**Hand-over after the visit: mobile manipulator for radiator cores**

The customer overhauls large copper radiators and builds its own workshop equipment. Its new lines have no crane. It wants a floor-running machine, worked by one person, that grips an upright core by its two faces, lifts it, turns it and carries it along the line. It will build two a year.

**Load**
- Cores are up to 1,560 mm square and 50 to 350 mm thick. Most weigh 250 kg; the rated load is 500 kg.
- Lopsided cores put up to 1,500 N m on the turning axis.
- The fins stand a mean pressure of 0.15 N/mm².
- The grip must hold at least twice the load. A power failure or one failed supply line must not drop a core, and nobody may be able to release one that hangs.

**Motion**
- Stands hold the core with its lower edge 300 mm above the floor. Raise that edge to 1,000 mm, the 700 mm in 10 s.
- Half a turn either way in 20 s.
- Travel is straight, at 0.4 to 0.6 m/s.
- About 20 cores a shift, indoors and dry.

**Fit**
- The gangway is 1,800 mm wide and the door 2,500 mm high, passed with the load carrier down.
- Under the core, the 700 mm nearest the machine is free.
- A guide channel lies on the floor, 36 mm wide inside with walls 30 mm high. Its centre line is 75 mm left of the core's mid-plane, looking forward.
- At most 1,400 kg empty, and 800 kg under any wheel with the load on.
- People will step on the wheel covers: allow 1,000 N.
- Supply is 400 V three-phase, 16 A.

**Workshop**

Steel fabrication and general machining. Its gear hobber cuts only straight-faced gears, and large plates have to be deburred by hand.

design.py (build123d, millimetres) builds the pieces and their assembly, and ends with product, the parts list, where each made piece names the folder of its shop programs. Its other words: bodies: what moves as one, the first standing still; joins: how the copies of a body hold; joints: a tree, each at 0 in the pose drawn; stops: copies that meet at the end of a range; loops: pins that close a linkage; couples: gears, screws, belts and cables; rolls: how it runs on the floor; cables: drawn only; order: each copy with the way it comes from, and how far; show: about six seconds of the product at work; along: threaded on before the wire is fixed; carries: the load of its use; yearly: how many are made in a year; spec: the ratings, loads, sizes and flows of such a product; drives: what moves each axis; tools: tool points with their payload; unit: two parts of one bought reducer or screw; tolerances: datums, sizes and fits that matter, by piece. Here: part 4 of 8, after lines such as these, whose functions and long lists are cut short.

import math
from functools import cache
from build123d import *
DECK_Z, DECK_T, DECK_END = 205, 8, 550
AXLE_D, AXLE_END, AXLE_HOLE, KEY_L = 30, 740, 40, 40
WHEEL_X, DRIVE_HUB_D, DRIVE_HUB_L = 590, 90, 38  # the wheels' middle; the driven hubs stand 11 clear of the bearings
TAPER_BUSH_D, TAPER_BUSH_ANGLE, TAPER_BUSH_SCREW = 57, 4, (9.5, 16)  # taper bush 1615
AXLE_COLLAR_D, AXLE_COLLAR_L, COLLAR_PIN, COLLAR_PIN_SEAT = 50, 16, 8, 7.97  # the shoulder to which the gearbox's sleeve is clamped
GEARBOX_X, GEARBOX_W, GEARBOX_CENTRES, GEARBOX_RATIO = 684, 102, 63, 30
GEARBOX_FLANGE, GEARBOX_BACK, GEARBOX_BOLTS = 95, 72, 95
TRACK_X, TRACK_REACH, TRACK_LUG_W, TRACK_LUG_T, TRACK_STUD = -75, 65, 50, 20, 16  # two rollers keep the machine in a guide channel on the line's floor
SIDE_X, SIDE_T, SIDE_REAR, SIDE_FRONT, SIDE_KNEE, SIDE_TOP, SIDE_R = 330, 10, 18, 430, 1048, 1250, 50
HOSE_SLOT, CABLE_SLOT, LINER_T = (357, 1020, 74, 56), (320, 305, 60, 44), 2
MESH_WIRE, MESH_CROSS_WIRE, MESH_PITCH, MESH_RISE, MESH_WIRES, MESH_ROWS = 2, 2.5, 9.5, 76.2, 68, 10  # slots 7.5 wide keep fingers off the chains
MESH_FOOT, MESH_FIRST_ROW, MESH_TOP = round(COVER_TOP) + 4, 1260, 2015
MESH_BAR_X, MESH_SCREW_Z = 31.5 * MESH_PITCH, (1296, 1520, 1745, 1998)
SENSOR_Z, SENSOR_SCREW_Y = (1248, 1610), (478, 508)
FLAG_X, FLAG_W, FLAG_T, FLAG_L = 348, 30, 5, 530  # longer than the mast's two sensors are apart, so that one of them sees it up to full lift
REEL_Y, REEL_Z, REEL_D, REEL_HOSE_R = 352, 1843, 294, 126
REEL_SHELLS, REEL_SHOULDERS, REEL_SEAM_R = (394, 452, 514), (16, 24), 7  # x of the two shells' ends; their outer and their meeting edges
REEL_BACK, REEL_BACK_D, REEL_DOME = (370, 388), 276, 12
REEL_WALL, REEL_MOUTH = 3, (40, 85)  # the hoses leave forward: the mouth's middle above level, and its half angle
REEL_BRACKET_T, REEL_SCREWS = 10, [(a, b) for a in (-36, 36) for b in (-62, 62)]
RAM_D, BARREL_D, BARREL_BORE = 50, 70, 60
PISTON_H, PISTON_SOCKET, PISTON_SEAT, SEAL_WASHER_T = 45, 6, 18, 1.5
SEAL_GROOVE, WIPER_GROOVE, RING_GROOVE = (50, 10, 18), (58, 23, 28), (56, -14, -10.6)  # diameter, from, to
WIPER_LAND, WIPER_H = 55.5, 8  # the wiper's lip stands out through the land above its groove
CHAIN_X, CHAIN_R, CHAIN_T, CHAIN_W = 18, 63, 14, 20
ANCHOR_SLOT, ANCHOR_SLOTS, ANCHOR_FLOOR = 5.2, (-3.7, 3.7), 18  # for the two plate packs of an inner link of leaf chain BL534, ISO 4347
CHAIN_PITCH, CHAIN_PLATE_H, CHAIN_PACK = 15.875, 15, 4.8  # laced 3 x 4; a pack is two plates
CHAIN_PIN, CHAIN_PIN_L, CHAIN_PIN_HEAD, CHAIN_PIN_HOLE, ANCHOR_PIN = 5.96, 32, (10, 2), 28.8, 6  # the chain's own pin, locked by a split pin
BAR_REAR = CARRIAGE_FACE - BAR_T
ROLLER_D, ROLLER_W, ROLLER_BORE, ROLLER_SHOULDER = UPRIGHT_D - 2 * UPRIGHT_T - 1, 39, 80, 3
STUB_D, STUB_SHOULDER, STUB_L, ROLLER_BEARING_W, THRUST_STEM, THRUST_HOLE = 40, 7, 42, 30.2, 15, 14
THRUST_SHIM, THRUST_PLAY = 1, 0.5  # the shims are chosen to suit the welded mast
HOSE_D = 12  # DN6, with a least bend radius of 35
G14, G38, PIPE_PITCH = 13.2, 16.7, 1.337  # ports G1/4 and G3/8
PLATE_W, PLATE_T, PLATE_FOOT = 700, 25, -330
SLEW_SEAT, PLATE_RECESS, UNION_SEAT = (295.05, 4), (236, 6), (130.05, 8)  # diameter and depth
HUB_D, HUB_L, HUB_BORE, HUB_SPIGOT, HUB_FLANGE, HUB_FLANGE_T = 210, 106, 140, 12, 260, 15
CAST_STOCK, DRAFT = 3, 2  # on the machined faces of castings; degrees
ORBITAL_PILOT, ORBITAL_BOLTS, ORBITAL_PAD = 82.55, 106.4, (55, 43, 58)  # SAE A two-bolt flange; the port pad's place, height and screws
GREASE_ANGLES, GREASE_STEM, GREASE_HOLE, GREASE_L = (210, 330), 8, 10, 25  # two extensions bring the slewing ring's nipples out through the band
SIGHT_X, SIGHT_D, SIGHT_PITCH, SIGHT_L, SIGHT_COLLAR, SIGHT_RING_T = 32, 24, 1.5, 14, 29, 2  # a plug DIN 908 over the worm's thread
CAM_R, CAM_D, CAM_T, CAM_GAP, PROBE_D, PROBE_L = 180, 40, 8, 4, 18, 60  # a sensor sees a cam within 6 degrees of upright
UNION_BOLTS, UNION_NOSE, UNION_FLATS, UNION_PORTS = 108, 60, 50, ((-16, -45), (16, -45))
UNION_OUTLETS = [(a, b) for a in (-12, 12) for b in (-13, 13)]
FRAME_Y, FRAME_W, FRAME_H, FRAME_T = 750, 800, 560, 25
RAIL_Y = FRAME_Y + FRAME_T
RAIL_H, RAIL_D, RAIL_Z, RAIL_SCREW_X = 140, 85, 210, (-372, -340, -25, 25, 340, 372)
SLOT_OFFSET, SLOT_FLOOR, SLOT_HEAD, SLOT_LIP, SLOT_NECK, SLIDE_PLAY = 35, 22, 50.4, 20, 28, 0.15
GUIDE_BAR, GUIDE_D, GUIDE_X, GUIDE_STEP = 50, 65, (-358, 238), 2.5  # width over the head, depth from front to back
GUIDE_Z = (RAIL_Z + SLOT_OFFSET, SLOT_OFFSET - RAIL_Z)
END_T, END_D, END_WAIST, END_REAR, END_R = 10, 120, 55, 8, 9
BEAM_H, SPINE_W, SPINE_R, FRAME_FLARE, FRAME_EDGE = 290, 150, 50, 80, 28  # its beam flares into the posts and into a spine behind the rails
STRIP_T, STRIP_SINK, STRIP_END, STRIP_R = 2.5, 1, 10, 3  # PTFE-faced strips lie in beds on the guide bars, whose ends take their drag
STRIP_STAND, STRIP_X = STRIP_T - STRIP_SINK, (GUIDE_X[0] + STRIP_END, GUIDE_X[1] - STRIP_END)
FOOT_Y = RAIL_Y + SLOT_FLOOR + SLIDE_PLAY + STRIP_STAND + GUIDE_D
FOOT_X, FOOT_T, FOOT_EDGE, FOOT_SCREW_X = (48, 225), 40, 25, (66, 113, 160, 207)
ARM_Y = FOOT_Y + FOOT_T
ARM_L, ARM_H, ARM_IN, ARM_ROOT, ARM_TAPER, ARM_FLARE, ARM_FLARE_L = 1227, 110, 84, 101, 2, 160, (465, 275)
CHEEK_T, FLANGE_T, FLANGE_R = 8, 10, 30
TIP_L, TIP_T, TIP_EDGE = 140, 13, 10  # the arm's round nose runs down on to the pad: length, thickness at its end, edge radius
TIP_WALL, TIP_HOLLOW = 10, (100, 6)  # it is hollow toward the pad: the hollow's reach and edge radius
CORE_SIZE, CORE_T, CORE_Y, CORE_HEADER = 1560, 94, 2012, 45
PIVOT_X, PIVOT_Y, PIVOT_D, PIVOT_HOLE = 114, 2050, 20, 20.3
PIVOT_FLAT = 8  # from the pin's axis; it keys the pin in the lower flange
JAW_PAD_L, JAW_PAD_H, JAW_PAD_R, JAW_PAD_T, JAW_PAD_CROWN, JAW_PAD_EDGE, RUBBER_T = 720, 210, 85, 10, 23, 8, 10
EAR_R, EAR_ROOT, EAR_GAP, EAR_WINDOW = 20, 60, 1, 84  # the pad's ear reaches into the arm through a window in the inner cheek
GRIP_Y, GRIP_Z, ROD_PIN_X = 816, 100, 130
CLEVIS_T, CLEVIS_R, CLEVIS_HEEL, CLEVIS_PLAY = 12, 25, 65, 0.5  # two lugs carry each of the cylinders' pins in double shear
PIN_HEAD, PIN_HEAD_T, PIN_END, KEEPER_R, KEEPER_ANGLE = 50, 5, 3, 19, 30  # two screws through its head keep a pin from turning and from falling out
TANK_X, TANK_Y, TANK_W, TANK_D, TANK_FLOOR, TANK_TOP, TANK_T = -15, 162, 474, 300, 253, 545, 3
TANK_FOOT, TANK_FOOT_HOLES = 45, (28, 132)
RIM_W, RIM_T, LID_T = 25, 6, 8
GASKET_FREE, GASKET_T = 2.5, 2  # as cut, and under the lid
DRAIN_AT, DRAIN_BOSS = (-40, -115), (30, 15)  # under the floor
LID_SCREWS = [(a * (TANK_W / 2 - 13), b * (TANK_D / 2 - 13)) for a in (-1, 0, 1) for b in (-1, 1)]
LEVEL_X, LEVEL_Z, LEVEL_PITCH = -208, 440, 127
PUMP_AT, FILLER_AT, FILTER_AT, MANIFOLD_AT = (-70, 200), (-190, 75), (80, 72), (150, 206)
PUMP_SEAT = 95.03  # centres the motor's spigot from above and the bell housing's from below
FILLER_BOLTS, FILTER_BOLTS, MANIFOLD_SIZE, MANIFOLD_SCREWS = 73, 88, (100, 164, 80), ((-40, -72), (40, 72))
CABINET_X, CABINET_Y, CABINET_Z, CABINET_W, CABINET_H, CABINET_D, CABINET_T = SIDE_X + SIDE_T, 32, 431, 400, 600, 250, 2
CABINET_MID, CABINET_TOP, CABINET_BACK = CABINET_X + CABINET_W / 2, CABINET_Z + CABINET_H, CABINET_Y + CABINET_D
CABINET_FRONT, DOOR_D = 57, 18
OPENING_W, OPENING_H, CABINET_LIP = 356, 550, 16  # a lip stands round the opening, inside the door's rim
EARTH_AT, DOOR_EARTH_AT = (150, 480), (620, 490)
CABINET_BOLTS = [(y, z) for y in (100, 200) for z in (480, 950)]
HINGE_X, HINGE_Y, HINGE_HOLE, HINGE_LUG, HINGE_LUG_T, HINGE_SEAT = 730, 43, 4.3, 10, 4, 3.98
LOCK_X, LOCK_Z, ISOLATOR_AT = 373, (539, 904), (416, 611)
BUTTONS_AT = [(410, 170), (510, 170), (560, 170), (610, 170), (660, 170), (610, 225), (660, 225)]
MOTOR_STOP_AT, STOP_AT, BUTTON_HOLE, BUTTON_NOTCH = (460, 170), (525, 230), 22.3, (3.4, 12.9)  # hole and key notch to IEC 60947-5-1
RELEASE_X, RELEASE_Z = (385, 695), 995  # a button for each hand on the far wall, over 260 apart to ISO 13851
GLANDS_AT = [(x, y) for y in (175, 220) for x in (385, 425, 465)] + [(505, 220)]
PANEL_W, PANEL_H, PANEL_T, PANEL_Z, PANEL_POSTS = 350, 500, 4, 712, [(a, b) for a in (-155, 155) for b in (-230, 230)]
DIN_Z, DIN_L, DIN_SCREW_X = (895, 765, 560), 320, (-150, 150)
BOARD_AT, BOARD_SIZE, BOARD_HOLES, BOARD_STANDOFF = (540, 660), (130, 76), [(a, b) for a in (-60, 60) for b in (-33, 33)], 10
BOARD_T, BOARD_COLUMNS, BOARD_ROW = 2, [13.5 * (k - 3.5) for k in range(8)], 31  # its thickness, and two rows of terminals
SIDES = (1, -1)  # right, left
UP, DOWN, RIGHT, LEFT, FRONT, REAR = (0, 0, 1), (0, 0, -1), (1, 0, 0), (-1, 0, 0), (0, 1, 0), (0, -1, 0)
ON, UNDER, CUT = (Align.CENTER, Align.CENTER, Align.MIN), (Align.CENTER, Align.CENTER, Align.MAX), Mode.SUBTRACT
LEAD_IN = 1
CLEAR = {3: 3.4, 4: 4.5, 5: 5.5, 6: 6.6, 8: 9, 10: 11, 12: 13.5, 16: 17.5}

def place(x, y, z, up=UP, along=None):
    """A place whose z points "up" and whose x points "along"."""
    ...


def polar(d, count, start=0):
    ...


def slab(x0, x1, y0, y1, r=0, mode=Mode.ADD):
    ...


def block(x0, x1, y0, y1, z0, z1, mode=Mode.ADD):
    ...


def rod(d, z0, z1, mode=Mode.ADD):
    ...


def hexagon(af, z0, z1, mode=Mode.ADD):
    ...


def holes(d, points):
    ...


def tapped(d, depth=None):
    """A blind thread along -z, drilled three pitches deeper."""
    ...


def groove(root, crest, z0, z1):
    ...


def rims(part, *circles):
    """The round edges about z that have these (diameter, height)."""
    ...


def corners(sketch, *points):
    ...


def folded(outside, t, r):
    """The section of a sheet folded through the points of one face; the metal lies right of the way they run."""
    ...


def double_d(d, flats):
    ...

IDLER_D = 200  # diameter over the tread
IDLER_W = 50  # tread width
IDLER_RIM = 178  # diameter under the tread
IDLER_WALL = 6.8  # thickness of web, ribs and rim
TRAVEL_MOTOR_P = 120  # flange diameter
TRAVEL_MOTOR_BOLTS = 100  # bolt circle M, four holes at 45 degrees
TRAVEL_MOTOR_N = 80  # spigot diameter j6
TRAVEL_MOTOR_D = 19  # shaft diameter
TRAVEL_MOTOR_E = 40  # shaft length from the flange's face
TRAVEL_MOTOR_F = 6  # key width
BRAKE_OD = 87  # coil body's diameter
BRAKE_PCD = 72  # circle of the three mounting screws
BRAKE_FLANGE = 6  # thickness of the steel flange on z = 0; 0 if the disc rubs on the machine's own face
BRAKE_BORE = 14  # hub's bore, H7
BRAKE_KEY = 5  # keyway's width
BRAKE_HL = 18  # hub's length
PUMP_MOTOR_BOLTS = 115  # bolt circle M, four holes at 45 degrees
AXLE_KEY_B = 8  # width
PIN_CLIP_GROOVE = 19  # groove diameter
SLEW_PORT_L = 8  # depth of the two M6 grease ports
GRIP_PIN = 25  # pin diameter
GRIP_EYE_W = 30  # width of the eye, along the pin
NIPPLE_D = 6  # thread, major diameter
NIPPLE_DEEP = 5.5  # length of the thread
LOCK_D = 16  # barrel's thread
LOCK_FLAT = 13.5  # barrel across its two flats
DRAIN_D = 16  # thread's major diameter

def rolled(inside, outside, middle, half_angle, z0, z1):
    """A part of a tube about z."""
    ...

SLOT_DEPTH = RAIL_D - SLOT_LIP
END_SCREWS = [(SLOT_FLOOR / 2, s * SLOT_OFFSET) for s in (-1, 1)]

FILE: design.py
def make_end_plate():
    with BuildPart() as plate:
        with BuildSketch() as face:
            slab(END_REAR, END_D, -FRAME_H / 2, FRAME_H / 2)
            fillet(face.vertices().group_by(Axis.X)[0], FRAME_EDGE)
            slab(END_WAIST, 2 * END_D, RAIL_H / 2 - RAIL_Z, RAIL_Z - RAIL_H / 2, 30, CUT)
            for z in (s * z for s in (-1, 1) for z in GUIDE_Z):
                slab(FRAME_T + SLOT_DEPTH, 2 * END_D, z - SLOT_NECK / 2, z + SLOT_NECK / 2, 12, CUT)
            fillet(face.vertices().group_by(Axis.X)[-1], END_R)
            holes(CLEAR[8], [(FRAME_T + y, s * RAIL_Z + z) for s in (-1, 1) for y, z in END_SCREWS])
        extrude(amount=END_T)
    return plate.part


GUIDE_HEAD, GUIDE_NECK = SLOT_DEPTH - SLOT_FLOOR - 2 * (SLIDE_PLAY + STRIP_STAND), SLOT_NECK - 1


def make_guide_bar():
    with BuildPart() as bar:
        block(*GUIDE_X, -GUIDE_BAR / 2, GUIDE_BAR / 2, 0, GUIDE_HEAD)
        block(*GUIDE_X, -GUIDE_NECK / 2, GUIDE_NECK / 2, 0, GUIDE_D - GUIDE_STEP)
        block(FOOT_X[0], GUIDE_X[1], -GUIDE_NECK / 2, GUIDE_NECK / 2, 0, GUIDE_D)  # the other arm's foot passes over the lower part
        block(*STRIP_X, -GUIDE_BAR, GUIDE_BAR, 0, STRIP_SINK, CUT)
        with BuildSketch(Plane.XY.offset(GUIDE_HEAD)):
            for s in SIDES:
                slab(*STRIP_X, s * GUIDE_NECK / 2, s * GUIDE_BAR, STRIP_R + 0.5)
        extrude(amount=-STRIP_SINK, mode=CUT)
        with Locations(*[(x, 0, GUIDE_D) for x in FOOT_SCREW_X]):
            tapped(12)
    return bar.part


KEEPERS = [p for s in SIDES for p in polar(2 * KEEPER_R, 1, s * KEEPER_ANGLE)]


def clevis_lug(stand):
    """Its hole lies on z and its welded foot on y = -stand; the heel points along +x, away from the cylinder."""
    with BuildPart() as lug:
        with BuildSketch():
            heel = Vector(CLEVIS_HEEL, -stand)
            touch = heel.normalized().rotate(Axis.Z, math.degrees(math.acos(CLEVIS_R / heel.length))) * CLEVIS_R
            with BuildLine():
                Polyline((-CLEVIS_R, 0), (-CLEVIS_R, -stand), heel, touch)
                ThreePointArc(touch, (0, CLEVIS_R), (-CLEVIS_R, 0))
            make_face()
            holes(GRIP_PIN, [(0, 0)])  # reamed in line with its fellow's
            holes(6, KEEPERS)  # M6
        extrude(amount=CLEVIS_T)
    return lug.part


def make_base_lug():
    return clevis_lug(GRIP_Y - RAIL_Y)


def make_rod_lug():
    return clevis_lug(FOOT_Y - GRIP_Y)


CLEVIS_SPAN, PIN_FIT = GRIP_EYE_W + 2 * (CLEVIS_PLAY + CLEVIS_T), GRIP_PIN - 0.06


def make_cylinder_pin():
    with BuildPart() as pin:
        rod(PIN_HEAD, 0, PIN_HEAD_T)
        rod(PIN_FIT, -CLEVIS_SPAN - PIN_END, 0)
        chamfer(rims(pin, (PIN_HEAD, PIN_HEAD_T), (PIN_FIT, -CLEVIS_SPAN - PIN_END)), LEAD_IN)
        with Locations(*KEEPERS):
            rod(CLEAR[6], 0, PIN_HEAD_T, CUT)
    return pin.part


def make_arm_foot():
    with BuildPart() as foot:
        with BuildSketch():
            slab(*FOOT_X, GUIDE_Z[1] - FOOT_EDGE, GUIDE_Z[0] + FOOT_EDGE)
            holes(CLEAR[12], [(x, z) for x in FOOT_SCREW_X for z in GUIDE_Z])
        extrude(amount=FOOT_T)
    return foot.part


def make_arm_cheek():
    h = ARM_H / 2
    throats = (ARM_FLARE_L[0], -h), (ARM_FLARE_L[1], h)
    with BuildPart() as cheek:
        with BuildSketch() as face:
            Polygon((0, -ARM_FLARE), throats[0], (ARM_L, -h), (ARM_L, h), throats[1], (0, ARM_FLARE), align=None)
            fillet(corners(face, *throats), 200)
        extrude(amount=CHEEK_T)
    return cheek.part


def make_inner_cheek():
    with BuildPart() as cheek:
        add(make_arm_cheek())
        with BuildSketch():
            with Locations((PIVOT_Y - ARM_Y, 0)):
                RectangleRounded(EAR_WINDOW, ARM_H - 2 * FLANGE_T, 6)
        extrude(amount=CHEEK_T, mode=CUT)
    return cheek.part


PAD_FACE = CORE_T / 2 + RUBBER_T
ARM_OUT = ARM_IN + ARM_ROOT - CHEEK_T
ARM_TIP = ARM_OUT - ARM_L * math.tan(math.radians(ARM_TAPER))


def arm_flange(throat, flat=PIVOT_HOLE):
    """It follows the cheeks' flare and closes the box; its square end leaves a groove for the weld to the foot."""
    slope = math.atan((ARM_FLARE - ARM_H / 2) / throat)
    gap = FLANGE_T * math.sin(slope)
    with BuildSketch() as eye:
        Circle(PIVOT_HOLE / 2)
        slab(-PIVOT_D, PIVOT_D, flat, 2 * PIVOT_D, mode=CUT)
    with BuildPart() as flange:
        with BuildSketch(Plane.YZ):
            add(folded([(gap, ARM_FLARE - gap * math.tan(slope)), (throat, ARM_H / 2), (ARM_L, ARM_H / 2)], FLANGE_T, FLANGE_R))
        extrude(amount=ARM_OUT)
        with BuildSketch():
            Polygon((ARM_IN + CHEEK_T, 0), (ARM_OUT, 0), (ARM_TIP, ARM_L), (ARM_IN + CHEEK_T, ARM_L), align=None)
            with Locations((PIVOT_X, PIVOT_Y - ARM_Y)):
                add(eye.sketch, mode=CUT)
        extrude(amount=ARM_FLARE, mode=Mode.INTERSECT)
    return flange.part


def make_upper_arm_flange():
    return arm_flange(ARM_FLARE_L[1])


def make_lower_arm_flange():
    with BuildPart() as flange:
        add(arm_flange(ARM_FLARE_L[0], PIVOT_FLAT + (PIVOT_HOLE - PIVOT_D) / 2).mirror(Plane.XY))
    return flange.part

def arm_nose(inset, reach):
    """The nose, or the room that lies so far inside it."""
    root, width, end = ARM_TIP + CHEEK_T - ARM_IN - inset, ARM_H - 2 * inset, TIP_L - inset + 1
    with BuildPart() as nose:
        with BuildSketch():
            SlotOverall(2 * reach, width)
        extrude(amount=root + 1, taper=DRAFT)
        with BuildSketch(Plane.XZ):
            with BuildLine():
                ThreePointArc((-end, TIP_T), (0, root), (end, TIP_T))
                Polyline((end, TIP_T), (end, 0), (-end, 0), (-end, TIP_T))
            make_face()
        extrude(amount=width, both=True, mode=Mode.INTERSECT)
    return nose.part


def tip_hollow():
    with BuildPart() as hollow:
        add(arm_nose(TIP_WALL, TIP_HOLLOW[0]))
        split(bisect_by=Plane.YZ.rotated((0, DRAFT, 0)).offset(TIP_WALL))
        fillet(hollow.faces().sort_by(Axis.X)[0].edges().filter_by(lambda e: abs(e.center().Y) > 1), 1.5 * TIP_HOLLOW[1])
        fillet(hollow.faces().sort_by(Axis.Z)[-1].edges(), TIP_HOLLOW[1])
    return hollow.part


def make_arm_tip():
    """Its rim stops the pad's toe at the angle at which the cheek stops the heel."""
    with BuildPart() as tip:
        add(arm_nose(0, TIP_L))
        fillet(tip.faces().sort_by(Axis.Z)[-1].edges(), TIP_EDGE)
        split(bisect_by=Plane.YZ.rotated((0, DRAFT / 2, 0)))  # the draft of its root opens the groove for the weld
        add(tip_hollow(), mode=CUT)
    return tip.part


EAR_Z, EAR_W, EAR_STEP = PIVOT_X - PAD_FACE, ARM_H - 2 * (FLANGE_T + EAR_GAP), JAW_PAD_CROWN + 1


def pad_casting():
    """A smooth shoe, crowned along its length, with the ear on its back."""
    half, wide = JAW_PAD_L / 2 + 1, EAR_W / 2 + CAST_STOCK
    with BuildPart() as ear:
        with BuildSketch(Plane.XZ):
            heel = Vector(EAR_ROOT / 2, -EAR_Z)
            touch = heel.normalized().rotate(Axis.Z, math.degrees(math.acos(EAR_R / heel.length))) * EAR_R + Vector(0, EAR_Z)
            with BuildLine():
                Polyline((-touch.X, touch.Y), (-heel.X, 0), (heel.X, 0), touch)
                ThreePointArc(touch, (0, EAR_Z + EAR_R), (-touch.X, touch.Y))
            make_face()
        extrude(amount=wide, both=True)
        with BuildSketch(Plane.YZ):
            Trapezoid(2 * wide, EAR_Z + EAR_R + 1, 90 - DRAFT / 2, align=(Align.CENTER, Align.MIN))
        extrude(amount=EAR_ROOT, both=True, mode=Mode.INTERSECT)
    with BuildPart() as casting:
        with BuildSketch():
            RectangleRounded(JAW_PAD_L, JAW_PAD_H, JAW_PAD_R)
        extrude(amount=JAW_PAD_CROWN + 1, taper=DRAFT)
        with BuildSketch(Plane.XZ):
            with BuildLine():
                ThreePointArc((-half, JAW_PAD_T), (0, JAW_PAD_CROWN), (half, JAW_PAD_T))
                Polyline((half, JAW_PAD_T), (half, 0), (-half, 0), (-half, JAW_PAD_T))
            make_face()
        extrude(amount=JAW_PAD_H, both=True, mode=Mode.INTERSECT)
        fillet(casting.faces().sort_by(Axis.Z)[-1].edges(), JAW_PAD_EDGE)
        add(ear.part)
        fillet(casting.edges().filter_by(lambda e: abs(e.center().Z - JAW_PAD_CROWN) < 1 and e.center().length < ARM_H / 2), CAST_STOCK)
    return casting.part


def make_pad_plate():
    with BuildPart() as pad:
        add(pad_casting())
        for s in SIDES:
            block(-EAR_ROOT, EAR_ROOT, s * EAR_W / 2, s * ARM_H, EAR_STEP, 2 * EAR_Z, CUT)
        with Locations(place(0, 0, EAR_Z, FRONT)):
            Cylinder(PIVOT_HOLE / 2, ARM_H, mode=CUT)
    return pad.part


def make_pad_rubber():
    with BuildPart() as rubber:
        with BuildSketch():
            RectangleRounded(JAW_PAD_L - 4, JAW_PAD_H - 4, JAW_PAD_R - 2)
        extrude(amount=RUBBER_T)
    return rubber.part


PIVOT_SPAN, PIVOT_END, PIVOT_HEAD = ARM_H, 4.5, (28, 0, 3)
PIVOT_STEP = FLANGE_T + EAR_GAP - PIVOT_SPAN  # where the flat begins
PAD_PIN_GROOVE = (-PIVOT_SPAN - 1.6, -PIVOT_SPAN - 0.3)  # DIN 471


def make_pad_pin():
    with BuildPart() as pin:
        rod(*PIVOT_HEAD)
        rod(PIVOT_D, -PIVOT_SPAN - PIVOT_END, 0)
        chamfer(rims(pin, PIVOT_HEAD[::2], (PIVOT_D, -PIVOT_SPAN - PIVOT_END)), 1)
        groove(PIN_CLIP_GROOVE, PIVOT_D, *PAD_PIN_GROOVE)
        block(-PIVOT_D, PIVOT_D, PIVOT_FLAT, PIVOT_D, -PIVOT_SPAN - PIVOT_END, PIVOT_STEP, CUT)
    return pin.part


# ---------------------------------------------------------------- tank


def make_tank_shell():
    y = TANK_D / 2
    with BuildPart() as shell:
        with BuildSketch(Plane.YZ):
            add(folded([(y, TANK_FLOOR), (-y, TANK_FLOOR), (-y, TANK_TOP)], TANK_T, TANK_T + 1))
        extrude(amount=TANK_W / 2 - TANK_T, both=True)
        with Locations(*[place(LEVEL_X - TANK_X, -y, LEVEL_Z + s * LEVEL_PITCH / 2, REAR) for s in (-1, 1)]):
            rod(CLEAR[10], -TANK_T, 0, CUT)
        with Locations((*DRAIN_AT, TANK_FLOOR)):
            rod(DRAIN_D + 2, 0, TANK_T, CUT)
    return shell.part


def make_drain_boss():
    with BuildPart() as boss:
        rod(DRAIN_BOSS[0], 0, DRAIN_BOSS[1])
        rod(DRAIN_D, 0, DRAIN_BOSS[1], CUT)  # M16 x 1.5
    return boss.part


def make_tank_wall():
    with BuildPart() as wall:
        with BuildSketch():
            slab(TANK_T - TANK_W / 2, TANK_W / 2 - TANK_T, TANK_FLOOR + TANK_T, TANK_TOP)
        extrude(amount=TANK_T)
    return wall.part


def make_tank_end():
    with BuildPart() as end:
        with BuildSketch(Plane.XZ):
            add(folded([(TANK_FOOT, 0), (0, 0), (0, TANK_TOP - DECK_Z)], TANK_T, TANK_T + 1))
        extrude(amount=TANK_D / 2, both=True)
        with Locations(*[(TANK_FOOT_HOLES[0], s * TANK_FOOT_HOLES[1]) for s in (-1, 1)]):
            rod(CLEAR[8], 0, TANK_T, CUT)
    return end.part


def tank_frame(t, hole):
    with BuildPart() as frame:
        with BuildSketch():
            RectangleRounded(TANK_W, TANK_D, 3)
            RectangleRounded(TANK_W - 2 * RIM_W, TANK_D - 2 * RIM_W, 10, mode=CUT)
            holes(hole, LID_SCREWS)
        extrude(amount=t)
    return frame.part


def make_tank_rim():
    return tank_frame(RIM_T, 6)  # M6


def make_tank_gasket():
    return tank_frame(GASKET_FREE, 7)


def make_tank_lid():
    with BuildPart() as lid:
        with BuildSketch():
            with Locations((TANK_X, TANK_Y)):
                RectangleRounded(TANK_W, TANK_D, 3)
                holes(CLEAR[6], LID_SCREWS)
            with Locations(PUMP_AT):  # IEC 90 B14
                holes(PUMP_SEAT, [(0, 0)])
                holes(CLEAR[8], polar(PUMP_MOTOR_BOLTS, 4, 45))
            with Locations(FILLER_AT):
                holes(50, [(0, 0)])
                holes(5, polar(FILLER_BOLTS, 3, 90))  # M5
            with Locations(FILTER_AT):
                holes(62, [(0, 0)])
                holes(8, polar(FILTER_BOLTS, 2, 135))  # M8
            with Locations(MANIFOLD_AT):
                holes(24, [(0, 0)])
                holes(8, MANIFOLD_SCREWS)  # M8
        extrude(amount=LID_T)
    return lid.part


# ---------------------------------------------------------------- control cabinet


def button_hole():
    with BuildSketch() as hole:
        Circle(BUTTON_HOLE / 2)
        Rectangle(*BUTTON_NOTCH, align=(Align.CENTER, Align.MIN))
    return hole.sketch


def make_cabinet_shell():
    left, right = CABINET_X, CABINET_X + CABINET_W
    with BuildPart() as shell:
        extrude(folded([(left, CABINET_FRONT), (left, CABINET_BACK), (right, CABINET_BACK), (right, CABINET_FRONT)], CABINET_T, CABINET_T), amount=CABINET_H - 2 * CABINET_T, dir=UP)
        with Locations(*[place(left, y, z - CABINET_Z - CABINET_T, RIGHT) for y, z in CABINET_BOLTS]):
            rod(CLEAR[8], 0, CABINET_T, CUT)
        with Locations(place(left, EARTH_AT[0], EARTH_AT[1] - CABINET_Z - CABINET_T, RIGHT)):
            rod(CLEAR[6], 0, CABINET_T, CUT)
        for x in RELEASE_X:
            extrude(place(x, CABINET_BACK, RELEASE_Z - CABINET_Z - CABINET_T, FRONT) * button_hole(), amount=-CABINET_T, mode=CUT)
    return shell.part


def cabinet_end():
    with BuildSketch() as face:
        slab(CABINET_X, CABINET_X + CABINET_W, CABINET_FRONT, CABINET_BACK)
        fillet(face.vertices().group_by(Axis.Y)[-1], 2 * CABINET_T)
    return face.sketch


def make_cabinet_top():
    with BuildPart() as top:
        with BuildSketch():
            add(cabinet_end())
            holes(BUTTON_HOLE, [STOP_AT])
            with Locations(*BUTTONS_AT, MOTOR_STOP_AT):
                add(button_hole(), mode=CUT)
        extrude(amount=CABINET_T)
    return top.part


def make_cabinet_floor():
    with BuildPart() as floor:
        with BuildSketch():
            add(cabinet_end())
            holes(20.3, GLANDS_AT)  # M20 glands
        extrude(amount=CABINET_T)
    return floor.part


def make_cabinet_frame():
    with BuildPart() as frame:
        with BuildSketch():
            RectangleRounded(CABINET_W, CABINET_H, 1)
            RectangleRounded(OPENING_W, OPENING_H, CABINET_T, mode=CUT)
        extrude(amount=CABINET_T)
    return frame.part


def make_cabinet_lip():
    """The upper or the lower half."""
    x, y = OPENING_W / 2 + CABINET_T, OPENING_H / 2 + CABINET_T
    with BuildPart() as lip:
        extrude(folded([(-x, 0), (-x, y), (x, y), (x, 0)], CABINET_T, CABINET_T), amount=CABINET_LIP, dir=UP)
    return lip.part


DOOR_W, DOOR_H = CABINET_W - 2, CABINET_H - 2
CABINET_LEVEL = CABINET_Z + CABINET_H / 2


def make_cabinet_door():
    """The face lies on z = 0 and the rim stands toward -z."""
    tray = lambda half: folded([(-half, -DOOR_D), (-half, 0), (half, 0), (half, -DOOR_D)], CABINET_T, CABINET_T)
    with BuildPart() as door:
        with BuildSketch(Plane.XZ):
            add(tray(DOOR_W / 2))
        extrude(amount=DOOR_H / 2 - 9, both=True)  # the hinge lugs pass the ends of these flanges
        with BuildSketch(Plane.YZ):
            add(tray(DOOR_H / 2))
        extrude(amount=DOOR_W / 2 - 2 * CABINET_T, both=True)
        with BuildSketch():
            with Locations(*[(LOCK_X - CABINET_MID, z - CABINET_LEVEL) for z in LOCK_Z]):
                add(double_d(LOCK_D + 0.2, LOCK_FLAT + 0.2), rotation=90)
            with Locations((ISOLATOR_AT[0] - CABINET_MID, ISOLATOR_AT[1] - CABINET_LEVEL)):
                Circle(BUTTON_HOLE / 2)
        extrude(amount=-CABINET_T, mode=CUT)
        with Locations(place(HINGE_X - CABINET_MID, 0, CABINET_Y - HINGE_Y, FRONT)):
            Cylinder(HINGE_HOLE / 2, DOOR_H, mode=CUT)
    return door.part


def make_hinge_lug():
    with BuildPart() as lug:
        with BuildSketch():
            Circle(HINGE_LUG / 2)
            slab(-HINGE_LUG / 2, HINGE_LUG / 2, 0, CABINET_FRONT - CABINET_T - HINGE_Y)
            holes(HINGE_SEAT, [(0, 0)])
        extrude(amount=HINGE_LUG_T)
    return lug.part


def make_mounting_panel():
    with BuildPart() as panel:
        with BuildSketch():
            RectangleRounded(PANEL_W, PANEL_H, 5)
            holes(CLEAR[6], PANEL_POSTS)
            holes(4, [(x, z - PANEL_Z) for x in DIN_SCREW_X for z in DIN_Z])  # M4
            holes(3, [(BOARD_AT[0] - CABINET_MID + a, BOARD_AT[1] - PANEL_Z + b) for a, b in BOARD_HOLES])  # M3
        extrude(amount=PANEL_T)
    return panel.part


def make_valve_board():
    """Carries the valve coils' outputs and starts the pump with them."""
    with BuildPart() as board:
        with BuildSketch():
            Rectangle(*BOARD_SIZE)
            holes(3.2, BOARD_HOLES)
        extrude(amount=BOARD_T)
    return board.part


# ---------------------------------------------------------------- screws, nuts and pins

CAP_HEAD = {4: (7, 3), 5: (8.5, 4), 6: (10, 5), 8: (13, 6), 10: (16, 8), 12: (18, 10), 16: (24, 14)}  # diameter, key
HEX_HEAD = {6: (10, 4), 8: (13, 5.3), 10: (16, 6.4), 12: (18, 7.5), 14: (21, 8.8)}  # across flats, height
DOMED_HEAD = {"ISO7380": {4: (7.6, 2.2), 5: (9.5, 2.75), 6: (10.5, 3.3), 8: (14, 4.4)}, "ISO7045": {3: (5.6, 2.4)}}
NUT_H = {"ISO4032": {6: 5.2, 10: 8.4, 12: 10.8}, "ISO4035": {10: 5, 12: 6}}
# Cap screws are class 12.9 and the others 8.8. Every screw of the running gear, the ram, the rotator and the clamp takes medium threadlocker.
FASTENERS = {  # standard, diameter, length
    "Bearing bolt": ("ISO4017", 14, 30), "Axle screw": ("ISO4017", 10, 25),
    "Travel motor screw": ("ISO4017", 6, 20), "Brake screw": ("ISO4762", 4, 50), "Torque arm screw": ("ISO4762", 8, 20),
    "Torque lug screw": ("ISO4762", 10, 20), "Guard screw": ("ISO7380", 8, 16),
    "Gland screw": ("ISO4762", 8, 45), "Piston screw": ("ISO4762", 16, 50), "Tie screw": ("ISO4762", 12, 40), "Base screw": ("ISO4762", 8, 16),
    "Crosshead screw": ("ISO4017", 10, 16), "Pin screw": ("ISO4026", 6, 20),
    "Anchor nut": ("ISO4032", 12, 0), "Anchor locknut": ("ISO4035", 12, 0),
    "Hook screw": ("ISO4762", 12, 50), "Jack screw": ("ISO4017", 10, 50), "Jack nut": ("ISO4032", 10, 0), "Hose block screw": ("ISO4762", 8, 120),
    "Housing dowel": ("ISO2338", 8, 40), "Gear cover screw": ("ISO7380", 8, 16), "Inspection lid screw": ("ISO7380", 5, 8),
    "Slewing ring screw": ("ISO4762", 10, 40), "Union screw": ("ISO4762", 6, 25), "Worm wheel screw": ("ISO4017", 8, 30),
    "Housing screw": ("ISO4762", 12, 120), "Housing foot screw": ("ISO4762", 12, 40), "End cap screw": ("ISO4762", 8, 30), "Adapter screw": ("ISO4762", 8, 110),
    "Orbital motor screw": ("ISO4762", 12, 35), "Balance valve screw": ("ISO4762", 8, 25),
    "Hub screw": ("ISO4762", 10, 160), "Hub dowel": ("ISO2338", 10, 40), "Wheel dowel": ("ISO2338", 10, 32), "Rail screw": ("ISO4762", 10, 90),
    "End plate screw": ("ISO4762", 8, 25), "Foot screw": ("ISO4762", 12, 60), "Keeper screw": ("ISO4017", 6, 16),
    "Tank screw": ("ISO4017", 8, 12), "Lid screw": ("ISO4017", 6, 16), "Level gauge nut": ("ISO4035", 10, 0), "Pump screw": ("ISO4762", 8, 30),
    "Filler screw": ("ISO7380", 5, 10), "Filter screw": ("ISO4762", 8, 20), "Manifold screw": ("ISO4762", 8, 90), "Valve screw": ("ISO4762", 5, 55),
    "Knob valve screw": ("ISO4762", 5, 35), "Cover screw": ("ISO7380", 6, 10), "Handle screw": ("ISO7380", 6, 12), "Mesh screw": ("ISO7380", 6, 16), "Gauge screw": ("ISO7045", 3, 8),
    "Reel screw": ("ISO4762", 8, 25), "Sensor screw": ("ISO4762", 5, 40), "Clip screw": ("ISO4762", 5, 10), "Inlet screw": ("ISO4762", 5, 16),
    "Cabinet screw": ("ISO4017", 8, 12), "Hinge pin": ("ISO2338", 4, 8), "Panel screw": ("ISO7380", 6, 12),
    "Din rail screw": ("ISO7380", 4, 6), "Board screw": ("ISO7045", 3, 6), "Earth screw": ("ISO4762", 6, 16), "Earth nut": ("ISO4032", 6, 0),
}


@cache
def fastener(name):
    standard, d, length = FASTENERS[name]
    with BuildPart() as part:
        if standard in NUT_H:
            hexagon(HEX_HEAD[d][0], 0, NUT_H[standard][d])
            rod(d, 0, 2 * d, CUT)
        elif standard == "ISO2338":
            rod(d, 0, length)
            chamfer(part.edges().filter_by(GeomType.CIRCLE), d / 10)
        else:
            rod(d, -length, 0)
            chamfer(rims(part, (d, -length)), min(0.6, d / 8))
        if standard == "ISO4017":
            hexagon(HEX_HEAD[d][0], 0, HEX_HEAD[d][1])
        elif standard == "ISO4762":
            rod(CAP_HEAD[d][0], 0, d)
            hexagon(CAP_HEAD[d][1], 0.45 * d, d, CUT)
        elif standard == "ISO4026":
            hexagon(d / 2, -0.6 * d, 0, CUT)
        elif standard in DOMED_HEAD:
            across, height = DOMED_HEAD[standard][d]
            rod(across, 0, height)
            fillet(rims(part, (across, height)), 0.8 * height)
            hexagon(0.6 * d, 0.4 * height, height, CUT)
    return part.part


def ring(outside, bore, z0, z1):
    with BuildPart() as part:
        rod(outside, z0, z1)
        rod(bore, z0, z1, CUT)
    return part.part


# ---------------------------------------------------------------- bought units of the running gear and the lift

TREAD_Z = (-IDLER_W / 2, IDLER_W / 2)
TAPER_BUSH_SCREWS = [(*p, DRIVE_HUB_L / 2) for p in polar(TAPER_BUSH_D - 2, 2, 90)]


def keyed_bore(z0, z1):
    rod(AXLE_D, z0, z1, CUT)
    block(0, AXLE_D / 2 + 3.3, -AXLE_KEY_B / 2, AXLE_KEY_B / 2, z0, z1, CUT)  # keyway to DIN 6885


def taper_seat():
    """The bush's cone, and its two grub screws, which lie half in the hub."""
    with BuildPart() as seat:
        Cone(TAPER_BUSH_D / 2 - DRIVE_HUB_L * math.tan(math.radians(TAPER_BUSH_ANGLE)), TAPER_BUSH_D / 2, DRIVE_HUB_L)
        with Locations(*TAPER_BUSH_SCREWS):
            rod(TAPER_BUSH_SCREW[0], -TAPER_BUSH_SCREW[1], 0)
    return seat.part


def make_taper_bush():
    """Its screws draw it into the hub, which shuts it on the axle."""
    with BuildPart() as bush:
        add(taper_seat())
        keyed_bore(-DRIVE_HUB_L, DRIVE_HUB_L)
        block(-TAPER_BUSH_D, 0, -0.75, 0.75, -DRIVE_HUB_L, DRIVE_HUB_L, CUT)  # the slit
        with Locations(*TAPER_BUSH_SCREWS):
            hexagon(5, -6, 0, CUT)
    return bush.part


def make_drive_wheel_centre():
    with BuildPart() as centre:
        add(ring(IDLER_RIM, IDLER_RIM - 2 * IDLER_WALL, *TREAD_Z))
        rod(IDLER_RIM - IDLER_WALL, -6, 6)
        Cylinder(DRIVE_HUB_D / 2, DRIVE_HUB_L)
        add(taper_seat(), mode=CUT)
    return centre.part


def make_drive_wheel_tread():
    with BuildPart() as tread:
        add(ring(IDLER_D, IDLER_RIM, *TREAD_Z))
        fillet(rims(tread, *[(IDLER_D, z) for z in TREAD_Z]), 3)
    return tread.part


def make_collar_pin():
    with BuildPart() as pin:
        Cylinder(COLLAR_PIN / 2, AXLE_COLLAR_D)
        chamfer(pin.edges().filter_by(GeomType.CIRCLE), 0.8)
    return pin.part


GEARBOX_INPUT = place(0, GEARBOX_CENTRES, 0, RIGHT)
GEARBOX_FLANGE_T, GEARBOX_WORM, GEARBOX_SLEEVE = 10, 30, 45
GEARBOX_WHEEL = 2 * GEARBOX_CENTRES - GEARBOX_WORM - 1


def make_gearbox_case():
    with BuildPart() as case:
        Cylinder(62, GEARBOX_W - 24)
        Cylinder(55, GEARBOX_W)
        with Locations(GEARBOX_INPUT):
            rod(66, -GEARBOX_BACK, GEARBOX_FLANGE)
            rod(BRAKE_OD + 3, -GEARBOX_BACK, 10 - GEARBOX_BACK)
            rod(TRAVEL_MOTOR_P, GEARBOX_FLANGE - GEARBOX_FLANGE_T, GEARBOX_FLANGE)
            rod(TRAVEL_MOTOR_N, GEARBOX_FLANGE - 4, GEARBOX_FLANGE, CUT)
            rod(GEARBOX_WORM + 0.1, -GEARBOX_BACK + 2, GEARBOX_FLANGE, CUT)
            rod(GEARBOX_WORM + 10.1, 59.9, 72.1, CUT)
            rod(BRAKE_BORE + 0.1, -GEARBOX_BACK, 0, CUT)
            with Locations(*polar(TRAVEL_MOTOR_BOLTS, 4, 45)):
                rod(CLEAR[6], GEARBOX_FLANGE - GEARBOX_FLANGE_T, GEARBOX_FLANGE, CUT)
            with Locations(*polar(BRAKE_PCD, 3)):
                rod(4, -GEARBOX_BACK, 10 - GEARBOX_BACK, CUT)
        Cylinder(GEARBOX_SLEEVE / 2 + 0.05, GEARBOX_W, mode=CUT)
        Cylinder(GEARBOX_WHEEL / 2 + 1, 26.2, mode=CUT)
        with Locations(*polar(GEARBOX_BOLTS, 4, 45)):
            rod(8, GEARBOX_W / 2 - 14, GEARBOX_W / 2, CUT)
    return case.part


def make_gearbox_output():
    half = AXLE_END - GEARBOX_X
    with BuildPart() as output:
        rod(GEARBOX_SLEEVE, -half, half)
        Cylinder(GEARBOX_WHEEL / 2, 26)
        keyed_bore(-half, half)
    return output.part


def make_gearbox_worm():
    nose, tail = GEARBOX_FLANGE - 5, -GEARBOX_BACK - BRAKE_FLANGE - BRAKE_HL
    with BuildPart() as worm:
        with Locations(GEARBOX_INPUT):
            rod(GEARBOX_WORM, 2.1 - GEARBOX_BACK, nose)
            rod(GEARBOX_WORM + 10, 60, 72)  # its thrust bearing
            rod(BRAKE_BORE, tail, 0)
            block(0, BRAKE_BORE / 2 + 2, -BRAKE_KEY / 2, BRAKE_KEY / 2, tail + 1, tail + BRAKE_HL)
            rod(TRAVEL_MOTOR_D, nose - TRAVEL_MOTOR_E, nose, CUT)
            block(0, TRAVEL_MOTOR_D / 2 + 2.8, -TRAVEL_MOTOR_F / 2, TRAVEL_MOTOR_F / 2, nose - TRAVEL_MOTOR_E, nose, CUT)
    return worm.part


TRACK_D, TRACK_W, TRACK_SIDE, TRACK_STUD_L, TRACK_NUT = 35, 18, 0.8, 32.5, (24, 8)  # track roller KR35


def make_guide_stud():
    """Its side washer bears on z = 0, and the roller hangs below."""
    end = -TRACK_W - 2 * TRACK_SIDE
    with BuildPart() as stud:
        rod(TRACK_STUD, end, TRACK_STUD_L)
        rod(27, -TRACK_SIDE - 2, 0)
        rod(27, end, end + TRACK_SIDE + 2)
        chamfer(rims(stud, (TRACK_STUD, TRACK_STUD_L)), 1)
        hexagon(8, end, end + 6, CUT)
    return stud.part


def make_guide_roller():
    with BuildPart() as roller:
        add(ring(TRACK_D, 27.1, -TRACK_SIDE - TRACK_W, -TRACK_SIDE))
        add(ring(27.1, TRACK_STUD + 0.1, 2.05 - TRACK_SIDE - TRACK_W, -TRACK_SIDE - 2.05))  # the needles
    return roller.part


def thin_nut(d, flats, height):
    with BuildPart() as nut:
        hexagon(flats, 0, height)
        rod(d, 0, height, CUT)
    return nut.part


def make_roller_bearing_inner():
    with BuildPart() as inner:
        add(ring(52, STUB_D, 0, ROLLER_BEARING_W))
        add(ring(66, 52, 5, ROLLER_BEARING_W - 5))  # the two rows of balls
    return inner.part


def make_roller_bearing_outer():
    with BuildPart() as outer:
        add(ring(ROLLER_BORE, 68, 0, ROLLER_BEARING_W))
        add(ring(68, 52.1, 1, ROLLER_BEARING_W - 1))
        rod(66.1, 4.95, ROLLER_BEARING_W - 4.95, CUT)
    return outer.part


def make_piston_seal():
    """A U-cup; its lips are drawn as moulded, 0.4 into the groove and the barrel."""
    r, outer = SEAL_GROOVE[0] / 2, BARREL_BORE / 2
    with BuildPart() as seal:
        with BuildSketch(Plane.XZ):
            lip = lambda wall, s: [(wall + s * 0.2, 0), (wall + s * 0.2, 3), (wall - s * 0.4, 6), (wall + s * 0.3, 7), (wall + s * 1.5, 7), (wall + s * 2.2, 4)]
            Polygon(*lip(outer, -1), *lip(r, 1)[::-1], align=None)
        revolve(axis=Axis.Z)
    return seal.part


def make_seal_washer():
    return ring(24, 16.2, 0, SEAL_WASHER_T)


def make_chain_pin():
    with BuildPart() as pin:
        rod(CHAIN_PIN_HEAD[0], -CHAIN_PIN_HEAD[1], 0)
        rod(CHAIN_PIN, 0, CHAIN_PIN_L)
        chamfer(rims(pin, (CHAIN_PIN, CHAIN_PIN_L), (CHAIN_PIN_HEAD[0], -CHAIN_PIN_HEAD[1])), 0.8)
        with Locations(place(0, 0, CHAIN_PIN_HOLE, FRONT)):
            Cylinder(0.8, 2 * CHAIN_PIN, mode=CUT)
    return pin.part


def make_chain_end_link():
    """The inner link that ends a chain, with the next link's rivet; its free hole lies on x."""
    with BuildPart() as link:
        for x in ANCHOR_SLOTS:
            with BuildSketch(Plane.YZ.offset(x)):
                with Locations((0, CHAIN_PITCH / 2)):
                    SlotCenterToCenter(CHAIN_PITCH, CHAIN_PLATE_H, rotation=90)
                holes(ANCHOR_PIN, [(0, 0)])
            extrude(amount=CHAIN_PACK / 2, both=True)
        with Locations(place(0, 0, CHAIN_PITCH, RIGHT)):
            Cylinder(CHAIN_PIN / 2, CHAIN_W)
    return link.part


def make_thrust_shim():
    return ring(21, THRUST_STEM + 0.1, 0, THRUST_SHIM)


def make_breather():
    with BuildPart() as breather:
        rod(6, -6, 0)
        hexagon(10, 0, 4)
        with Locations((0, 0, 4)):
            Cone(4.5, 3.5, 10, align=ON)
        rod(3, -6, 12, CUT)
    return breather.part


def make_wiper():
    """Its heel fills the groove; its lip is drawn as moulded, 0.3 into the ram."""
    r, outer, neck, heel = RAM_D / 2, WIPER_GROOVE[0] / 2, WIPER_LAND / 2 - 0.25, WIPER_GROOVE[2] - WIPER_GROOVE[1]
    with BuildPart() as wiper:
        with BuildSketch(Plane.XZ):
            Polygon((r + 0.5, 0), (outer, 0), (outer, heel), (neck, heel), (r + 0.5, WIPER_H), (r - 0.3, WIPER_H), (r + 0.5, heel - 1), align=None)
        revolve(axis=Axis.Z)
    return wiper.part


def make_gland_ring():
    with BuildPart() as o_ring:
        Torus(RING_GROOVE[0] / 2 + 1.25, 1.25)
    return o_ring.part


BURST_REACH = 40


def make_burst_valve():
    with BuildPart() as valve:
        rod(G38, -12, 0)
        hexagon(22, 0, BURST_REACH + 11)
        with Locations(place(0, 0, BURST_REACH, RIGHT)):
            rod(17, 0, 30)
            rod(8, -4, 30, CUT)
        rod(8, -12, BURST_REACH, CUT)
    return valve.part


# ---------------------------------------------------------------- bought units of the rotator

ORBITAL_L, ORBITAL_FLANGE_T, ORBITAL_SHAFT = 137, 16, 55


def make_orbital_motor_body():
    pad, height, pitch = ORBITAL_PAD
    with BuildPart() as body:
        with BuildSketch():
            Circle(48)
            with Locations(*polar(ORBITAL_BOLTS, 2, 90)):
                Circle(13)
            make_hull()
            holes(CLEAR[12], polar(ORBITAL_BOLTS, 2, 90))
        extrude(amount=ORBITAL_FLANGE_T)
        rod(ORBITAL_PILOT, -6, 0)
        rod(84, 0, ORBITAL_L)
        chamfer(rims(body, (84, ORBITAL_L)), 4)
        block(-38, 38, 0, height, pad - 24, pad + 24)
        rod(30.1, -6, 100, CUT)
        with Locations(*[place(s * pitch / 2, height, pad, FRONT) for s in (-1, 1)]):
            rod(8, -14, 0, CUT)
    return body.part


def make_orbital_motor_shaft():
    with BuildPart() as shaft:
        rod(30, -8.5, 99.9)
        rod(25, -ORBITAL_SHAFT, 0)
        block(0, 15.5, -4, 4, 4 - ORBITAL_SHAFT, 36 - ORBITAL_SHAFT)  # its key
    return shaft.part


BALANCE_W, BALANCE_H, BALANCE_FOOT, BALANCE_PORTS = 44, 210, 14, (117, 187)


def make_balance_valve():
    with BuildPart() as valve:
        Box(BALANCE_W, 76, BALANCE_FOOT, align=ON)
        Box(BALANCE_W, 40, BALANCE_H, align=ON)
        with Locations(*polar(ORBITAL_PAD[2], 2, 90)):
            rod(CLEAR[8], 0, BALANCE_FOOT, CUT)
        with Locations(*[place(BALANCE_W / 2, 0, z, RIGHT) for z in BALANCE_PORTS]):
            rod(G14, -14, 0, CUT)
        with Locations(*[place(-BALANCE_W / 2, 0, z - 30, LEFT) for z in BALANCE_PORTS]):  # the two cartridges
            hexagon(24, 0, 12)
            rod(16, 12, 34)
    return valve.part


UNION_D, UNION_FLANGE_T, UNION_L, UNION_FACE, UNION_BOSS = 130, 12, 94, 180, PLATE_T - UNION_SEAT[1]


def make_union_stator():
    with BuildPart() as stator:
        rod(UNION_D, 0, UNION_FLANGE_T)
        chamfer(rims(stator, (UNION_D, 0)), 1)
        rod(90, 0, UNION_L)
        rod(50.1, 20, UNION_L, CUT)
        rod(62.1, 20, 32.1, CUT)
        with Locations(*polar(UNION_BOLTS, 4, 45)):
            rod(CLEAR[6], 0, UNION_FLANGE_T, CUT)
        with Locations(*[(*p, -UNION_BOSS) for p in UNION_PORTS]):
            rod(22, 0, UNION_BOSS)
            rod(G14, 0, 14, CUT)
    return stator.part


def make_union_rotor():
    with BuildPart() as rotor:
        extrude(Plane.XY.offset(UNION_L + 0.1) * double_d(UNION_NOSE, UNION_FLATS), amount=UNION_FACE - UNION_L - 0.1)
        rod(50, 20.1, UNION_L + 0.1)
        rod(62, 20.1, 32)
        with Locations(*UNION_OUTLETS):
            rod(G14, UNION_FACE - 14, UNION_FACE, CUT)
    return rotor.part


V_RING_PRESS = 1.5  # its lip is bent so far by the gear cover


def make_v_ring():
    r = 0.98 * HUB_D / 2  # as moulded; it is stretched onto the hub
    with BuildPart() as seal:
        with BuildSketch(Plane.XZ):
            Polygon((r, 7), (r + 14, 0), (r + 16, 0), (r + 8, 7), (r + 15, 8), (r + 15, 20), (r, 20), align=None)
        revolve(axis=Axis.Z)
    return seal.part


def make_nipple_extension():
    with BuildPart() as extension:
        rod(NIPPLE_D, -NIPPLE_DEEP, 0)
        rod(GREASE_STEM, 0, GREASE_L)
        hexagon(10, GREASE_L - 10, GREASE_L)
        rod(NIPPLE_D, GREASE_L - SLEW_PORT_L, GREASE_L, CUT)
        rod(2.5, -NIPPLE_DEEP, GREASE_L, CUT)
    return extension.part


def make_sight_plug():
    with BuildPart() as plug:
        rod(SIGHT_D, -SIGHT_L, 0)
        rod(SIGHT_COLLAR, 0, 4)
        chamfer(rims(plug, (SIGHT_D, -SIGHT_L), (SIGHT_COLLAR, 4)), 0.8)
        hexagon(12, -3.5, 4, CUT)
    return plug.part


def make_sight_ring():
    return ring(SIGHT_COLLAR, SIGHT_D + 0.3, 0, SIGHT_RING_T)


ELBOW_H, ELBOW_NOSE, ADAPTOR_L, QUICK_L = 15, 26, 28, 115


def make_elbow(stud=G14, flats=19):
    """Adjustable; the hose leaves along +x."""
    with BuildPart() as elbow:
        rod(stud, -11, 0)
        hexagon(flats, 0, 6)
        block(-8, 8, -8, 8, 6, ELBOW_H + 8)
        with Locations(place(0, 0, ELBOW_H, RIGHT)):
            rod(14, 0, ELBOW_NOSE)
    return elbow.part


BANJO_H, BANJO_HEAD = 20, 6  # the eye with its two bonded seals, and the bolt's head


def make_banjo_eye():
    """It stands still while its bolt is turned; the hose leaves along +x."""
    with BuildPart() as eye:
        rod(21, 0, BANJO_H)
        with Locations(place(0, 0, BANJO_H / 2, RIGHT)):
            rod(14, 0, ELBOW_NOSE)
        rod(G14 + 0.2, 0, BANJO_H, CUT)
    return eye.part


def make_banjo_bolt():
    with BuildPart() as bolt:
        rod(G14, -11, BANJO_H)
        rod(19, BANJO_H, BANJO_H + BANJO_HEAD)
        hexagon(6, BANJO_H + 1, BANJO_H + BANJO_HEAD, CUT)
    return bolt.part


def make_upright_sensor():
    """Its face lies on z = 0."""
    with BuildPart() as sensor:
        rod(PROBE_D, -PROBE_L, 0)
        chamfer(sensor.edges().filter_by(GeomType.CIRCLE), 0.5)
    return sensor.part


def make_hose_adaptor():
    with BuildPart() as adaptor:
        rod(G14, -11, 0)
        hexagon(19, 0, 7)
        rod(16, 7, ADAPTOR_L)
        chamfer(rims(adaptor, (16, ADAPTOR_L)), 1.5)
    return adaptor.part


def slide_strip(width):
    with BuildPart() as strip:
        with BuildSketch():
            slab(STRIP_X[0] + 0.2, STRIP_X[1] - 0.2, -width / 2, width / 2, STRIP_R)
        extrude(amount=STRIP_T)
    return strip.part


LIP_STRIP_W = (GUIDE_BAR - SLOT_NECK) / 2


def make_quick_coupling():
    with BuildPart() as coupling:
        rod(G14, -11, QUICK_L)
        for z in (0, 62, 80):
            hexagon(19, z, z + 11)
        rod(26, 22, 52)  # locking sleeve
        rod(16, 11, 62)
        rod(17, 91, QUICK_L)
    return coupling.part


# ---------------------------------------------------------------- bought units on the mast

REEL_FACE = SIDE_X + REEL_BRACKET_T
REEL_BLOCK, REEL_CAN, REEL_HUB, REEL_SPINDLE = (100, 150, 28), (200, 536), (90, 544), 40  # can and hub: diameter and x of the face
REEL_BOLTS = [Pos(*p, x - REEL_FACE) for circle, x in (((172, 4, 35), REEL_CAN[1]), ((64, 2, 80), REEL_HUB[1])) for p in polar(*circle)]
REEL_LANES, REEL_LANE_W, REEL_LAYERS = (428, 480), 34, 3  # a twin hose winds on itself in each shell

REEL_HOSE_X = [x + s * HOSE_D / 2 for x in REEL_LANES for s in (-1, 1)]
REEL_ROOM = (REEL_LANES[0] - REEL_LANE_W / 2 - 4, REEL_LANES[1] + REEL_LANE_W / 2 + 4)
REEL_PORTS, REEL_PORT_X, REEL_PORT_L = [20 * (k - 1.5) for k in range(4)], 17, 20


def reel_swivel():
    with BuildPart() as swivel:
        with BuildSketch():
            RectangleRounded(*REEL_BLOCK[:2], 8)
        extrude(amount=REEL_BLOCK[2])
        rod(REEL_SPINDLE, 0, REEL_SHELLS[2] - REEL_FACE)
        with Locations(*REEL_SCREWS):
            rod(8, 0, 18, CUT)
        with Locations(*[place(a, -REEL_BLOCK[1] / 2, REEL_PORT_X, REAR) for a in REEL_PORTS]):
            rod(17, 0, REEL_PORT_L)
    return swivel.part


def make_reel_case():
    """On the swivel's block: a back plate and two smooth shells, one round each twin hose; the spring's can stands on the domed end."""
    (inner, seam, outer), room, back = ([x - REEL_FACE for x in xs] for xs in (REEL_SHELLS, REEL_ROOM, REEL_BACK))
    r, dome = REEL_D / 2, (REEL_CAN[0] / 2, outer + REEL_DOME)
    with BuildPart() as case:
        with BuildSketch(Plane.XZ):
            with BuildSketch(mode=Mode.PRIVATE) as first:
                slab(0, r, inner, seam)
                fillet(corners(first, (r, inner)), REEL_SHOULDERS[0])
                fillet(corners(first, (r, seam)), REEL_SEAM_R)
            with BuildSketch(mode=Mode.PRIVATE) as second:
                Polygon((0, seam), (r, seam), (r, outer), dome, (0, dome[1]), align=None)
                fillet(corners(second, (r, outer)), REEL_SHOULDERS[1])
                fillet(corners(second, (r, seam)), REEL_SEAM_R)
            add([first.sketch, second.sketch])
        revolve(axis=Axis.Z)
        rod(REEL_BACK_D, *back)
        rod(REEL_CAN[0], REEL_BLOCK[2], inner)
        fillet(rims(case, *[(REEL_BACK_D, z) for z in back]), REEL_SEAM_R)
        for d, x in (REEL_CAN, REEL_HUB):
            rod(d, outer, x - REEL_FACE)
            fillet(rims(case, (d, x - REEL_FACE)), 5)
        rod(REEL_D - 6 * REEL_WALL, *room, CUT)
        add(rolled(REEL_HOSE_R, REEL_D, *REEL_MOUTH, room[0] + REEL_WALL, room[1] - REEL_WALL), mode=CUT)
        add(reel_swivel())
        with Locations(*REEL_BOLTS):
            rod(8, -12, 0, CUT)
    return case.part


def make_reel_drum():
    d = 2 * REEL_HOSE_R + HOSE_D + 8
    with BuildPart() as drum:
        add(ring(d, REEL_SPINDLE + 0.1, REEL_ROOM[0] - REEL_FACE + 0.5, REEL_ROOM[1] - REEL_FACE - 0.5))
        for x in REEL_LANES:
            groove(2 * REEL_HOSE_R - (2 * REEL_LAYERS - 1) * HOSE_D - 1, d, x - REEL_FACE - REEL_LANE_W / 2, x - REEL_FACE + REEL_LANE_W / 2)
    return drum.part


def make_reel_bolt():
    with BuildPart() as bolt:
        rod(8, -12, 0)
        hexagon(HEX_HEAD[8][0], 0, HEX_HEAD[8][1])
    return bolt.part


def make_mesh_guard():
    """The upright wires lie on y = 0 and the cross wires are welded behind them. Over each bar one wire is cut out for the screws' heads."""
    half = (MESH_WIRES - 1) * MESH_PITCH / 2
    wires = [k * MESH_PITCH - half for k in range(MESH_WIRES)]
    with BuildPart() as mesh:
        with Locations(*[(x, -MESH_WIRE / 2) for x in wires if not math.isclose(abs(x), MESH_BAR_X)]):
            rod(MESH_WIRE, MESH_FOOT, MESH_TOP)
        with Locations(*[place(0, -0.8 * MESH_WIRE - MESH_CROSS_WIRE / 2, MESH_FIRST_ROW + k * MESH_RISE, RIGHT) for k in range(MESH_ROWS)]):
            Cylinder(MESH_CROSS_WIRE / 2, 2 * (half + MESH_CROSS_WIRE))
    return mesh.part


def slot_liner(slot, plate):
    """A rubber strip round a slot's edge, a little wider than the plate is thick."""
    length, width = slot[2:]
    with BuildPart() as liner:
        with BuildSketch(Plane.XY.offset(-LINER_T)):
            SlotOverall(length, width)
            SlotOverall(length - 2 * LINER_T, width - 2 * LINER_T, mode=CUT)
        extrude(amount=plate + 2 * LINER_T)
    return liner.part


SENSOR_SIZE, SENSOR_REAR, SENSOR_END, SENSOR_GLAND = (48, 30, 31), 468, BAR_REAR - FLAG_T - 6, 8


def make_sensor():
    length, height, depth = SENSOR_SIZE
    with BuildPart() as sensor:
        block(SENSOR_REAR, SENSOR_REAR + length, -height / 2, height / 2, 0, depth)
        fillet(sensor.edges().filter_by(Axis.X), 2)
        with Locations(*[(y, 0) for y in SENSOR_SCREW_Y]):
            rod(CLEAR[5], 0, depth, CUT)
    return sensor.part


def make_sensor_head():
    length, height, depth = SENSOR_SIZE
    with BuildPart() as head:
        block(SENSOR_REAR + length, SENSOR_END, -height / 2, height / 2, 1, depth)
        chamfer(head.edges().filter_by(Axis.X), 3)
    return head.part
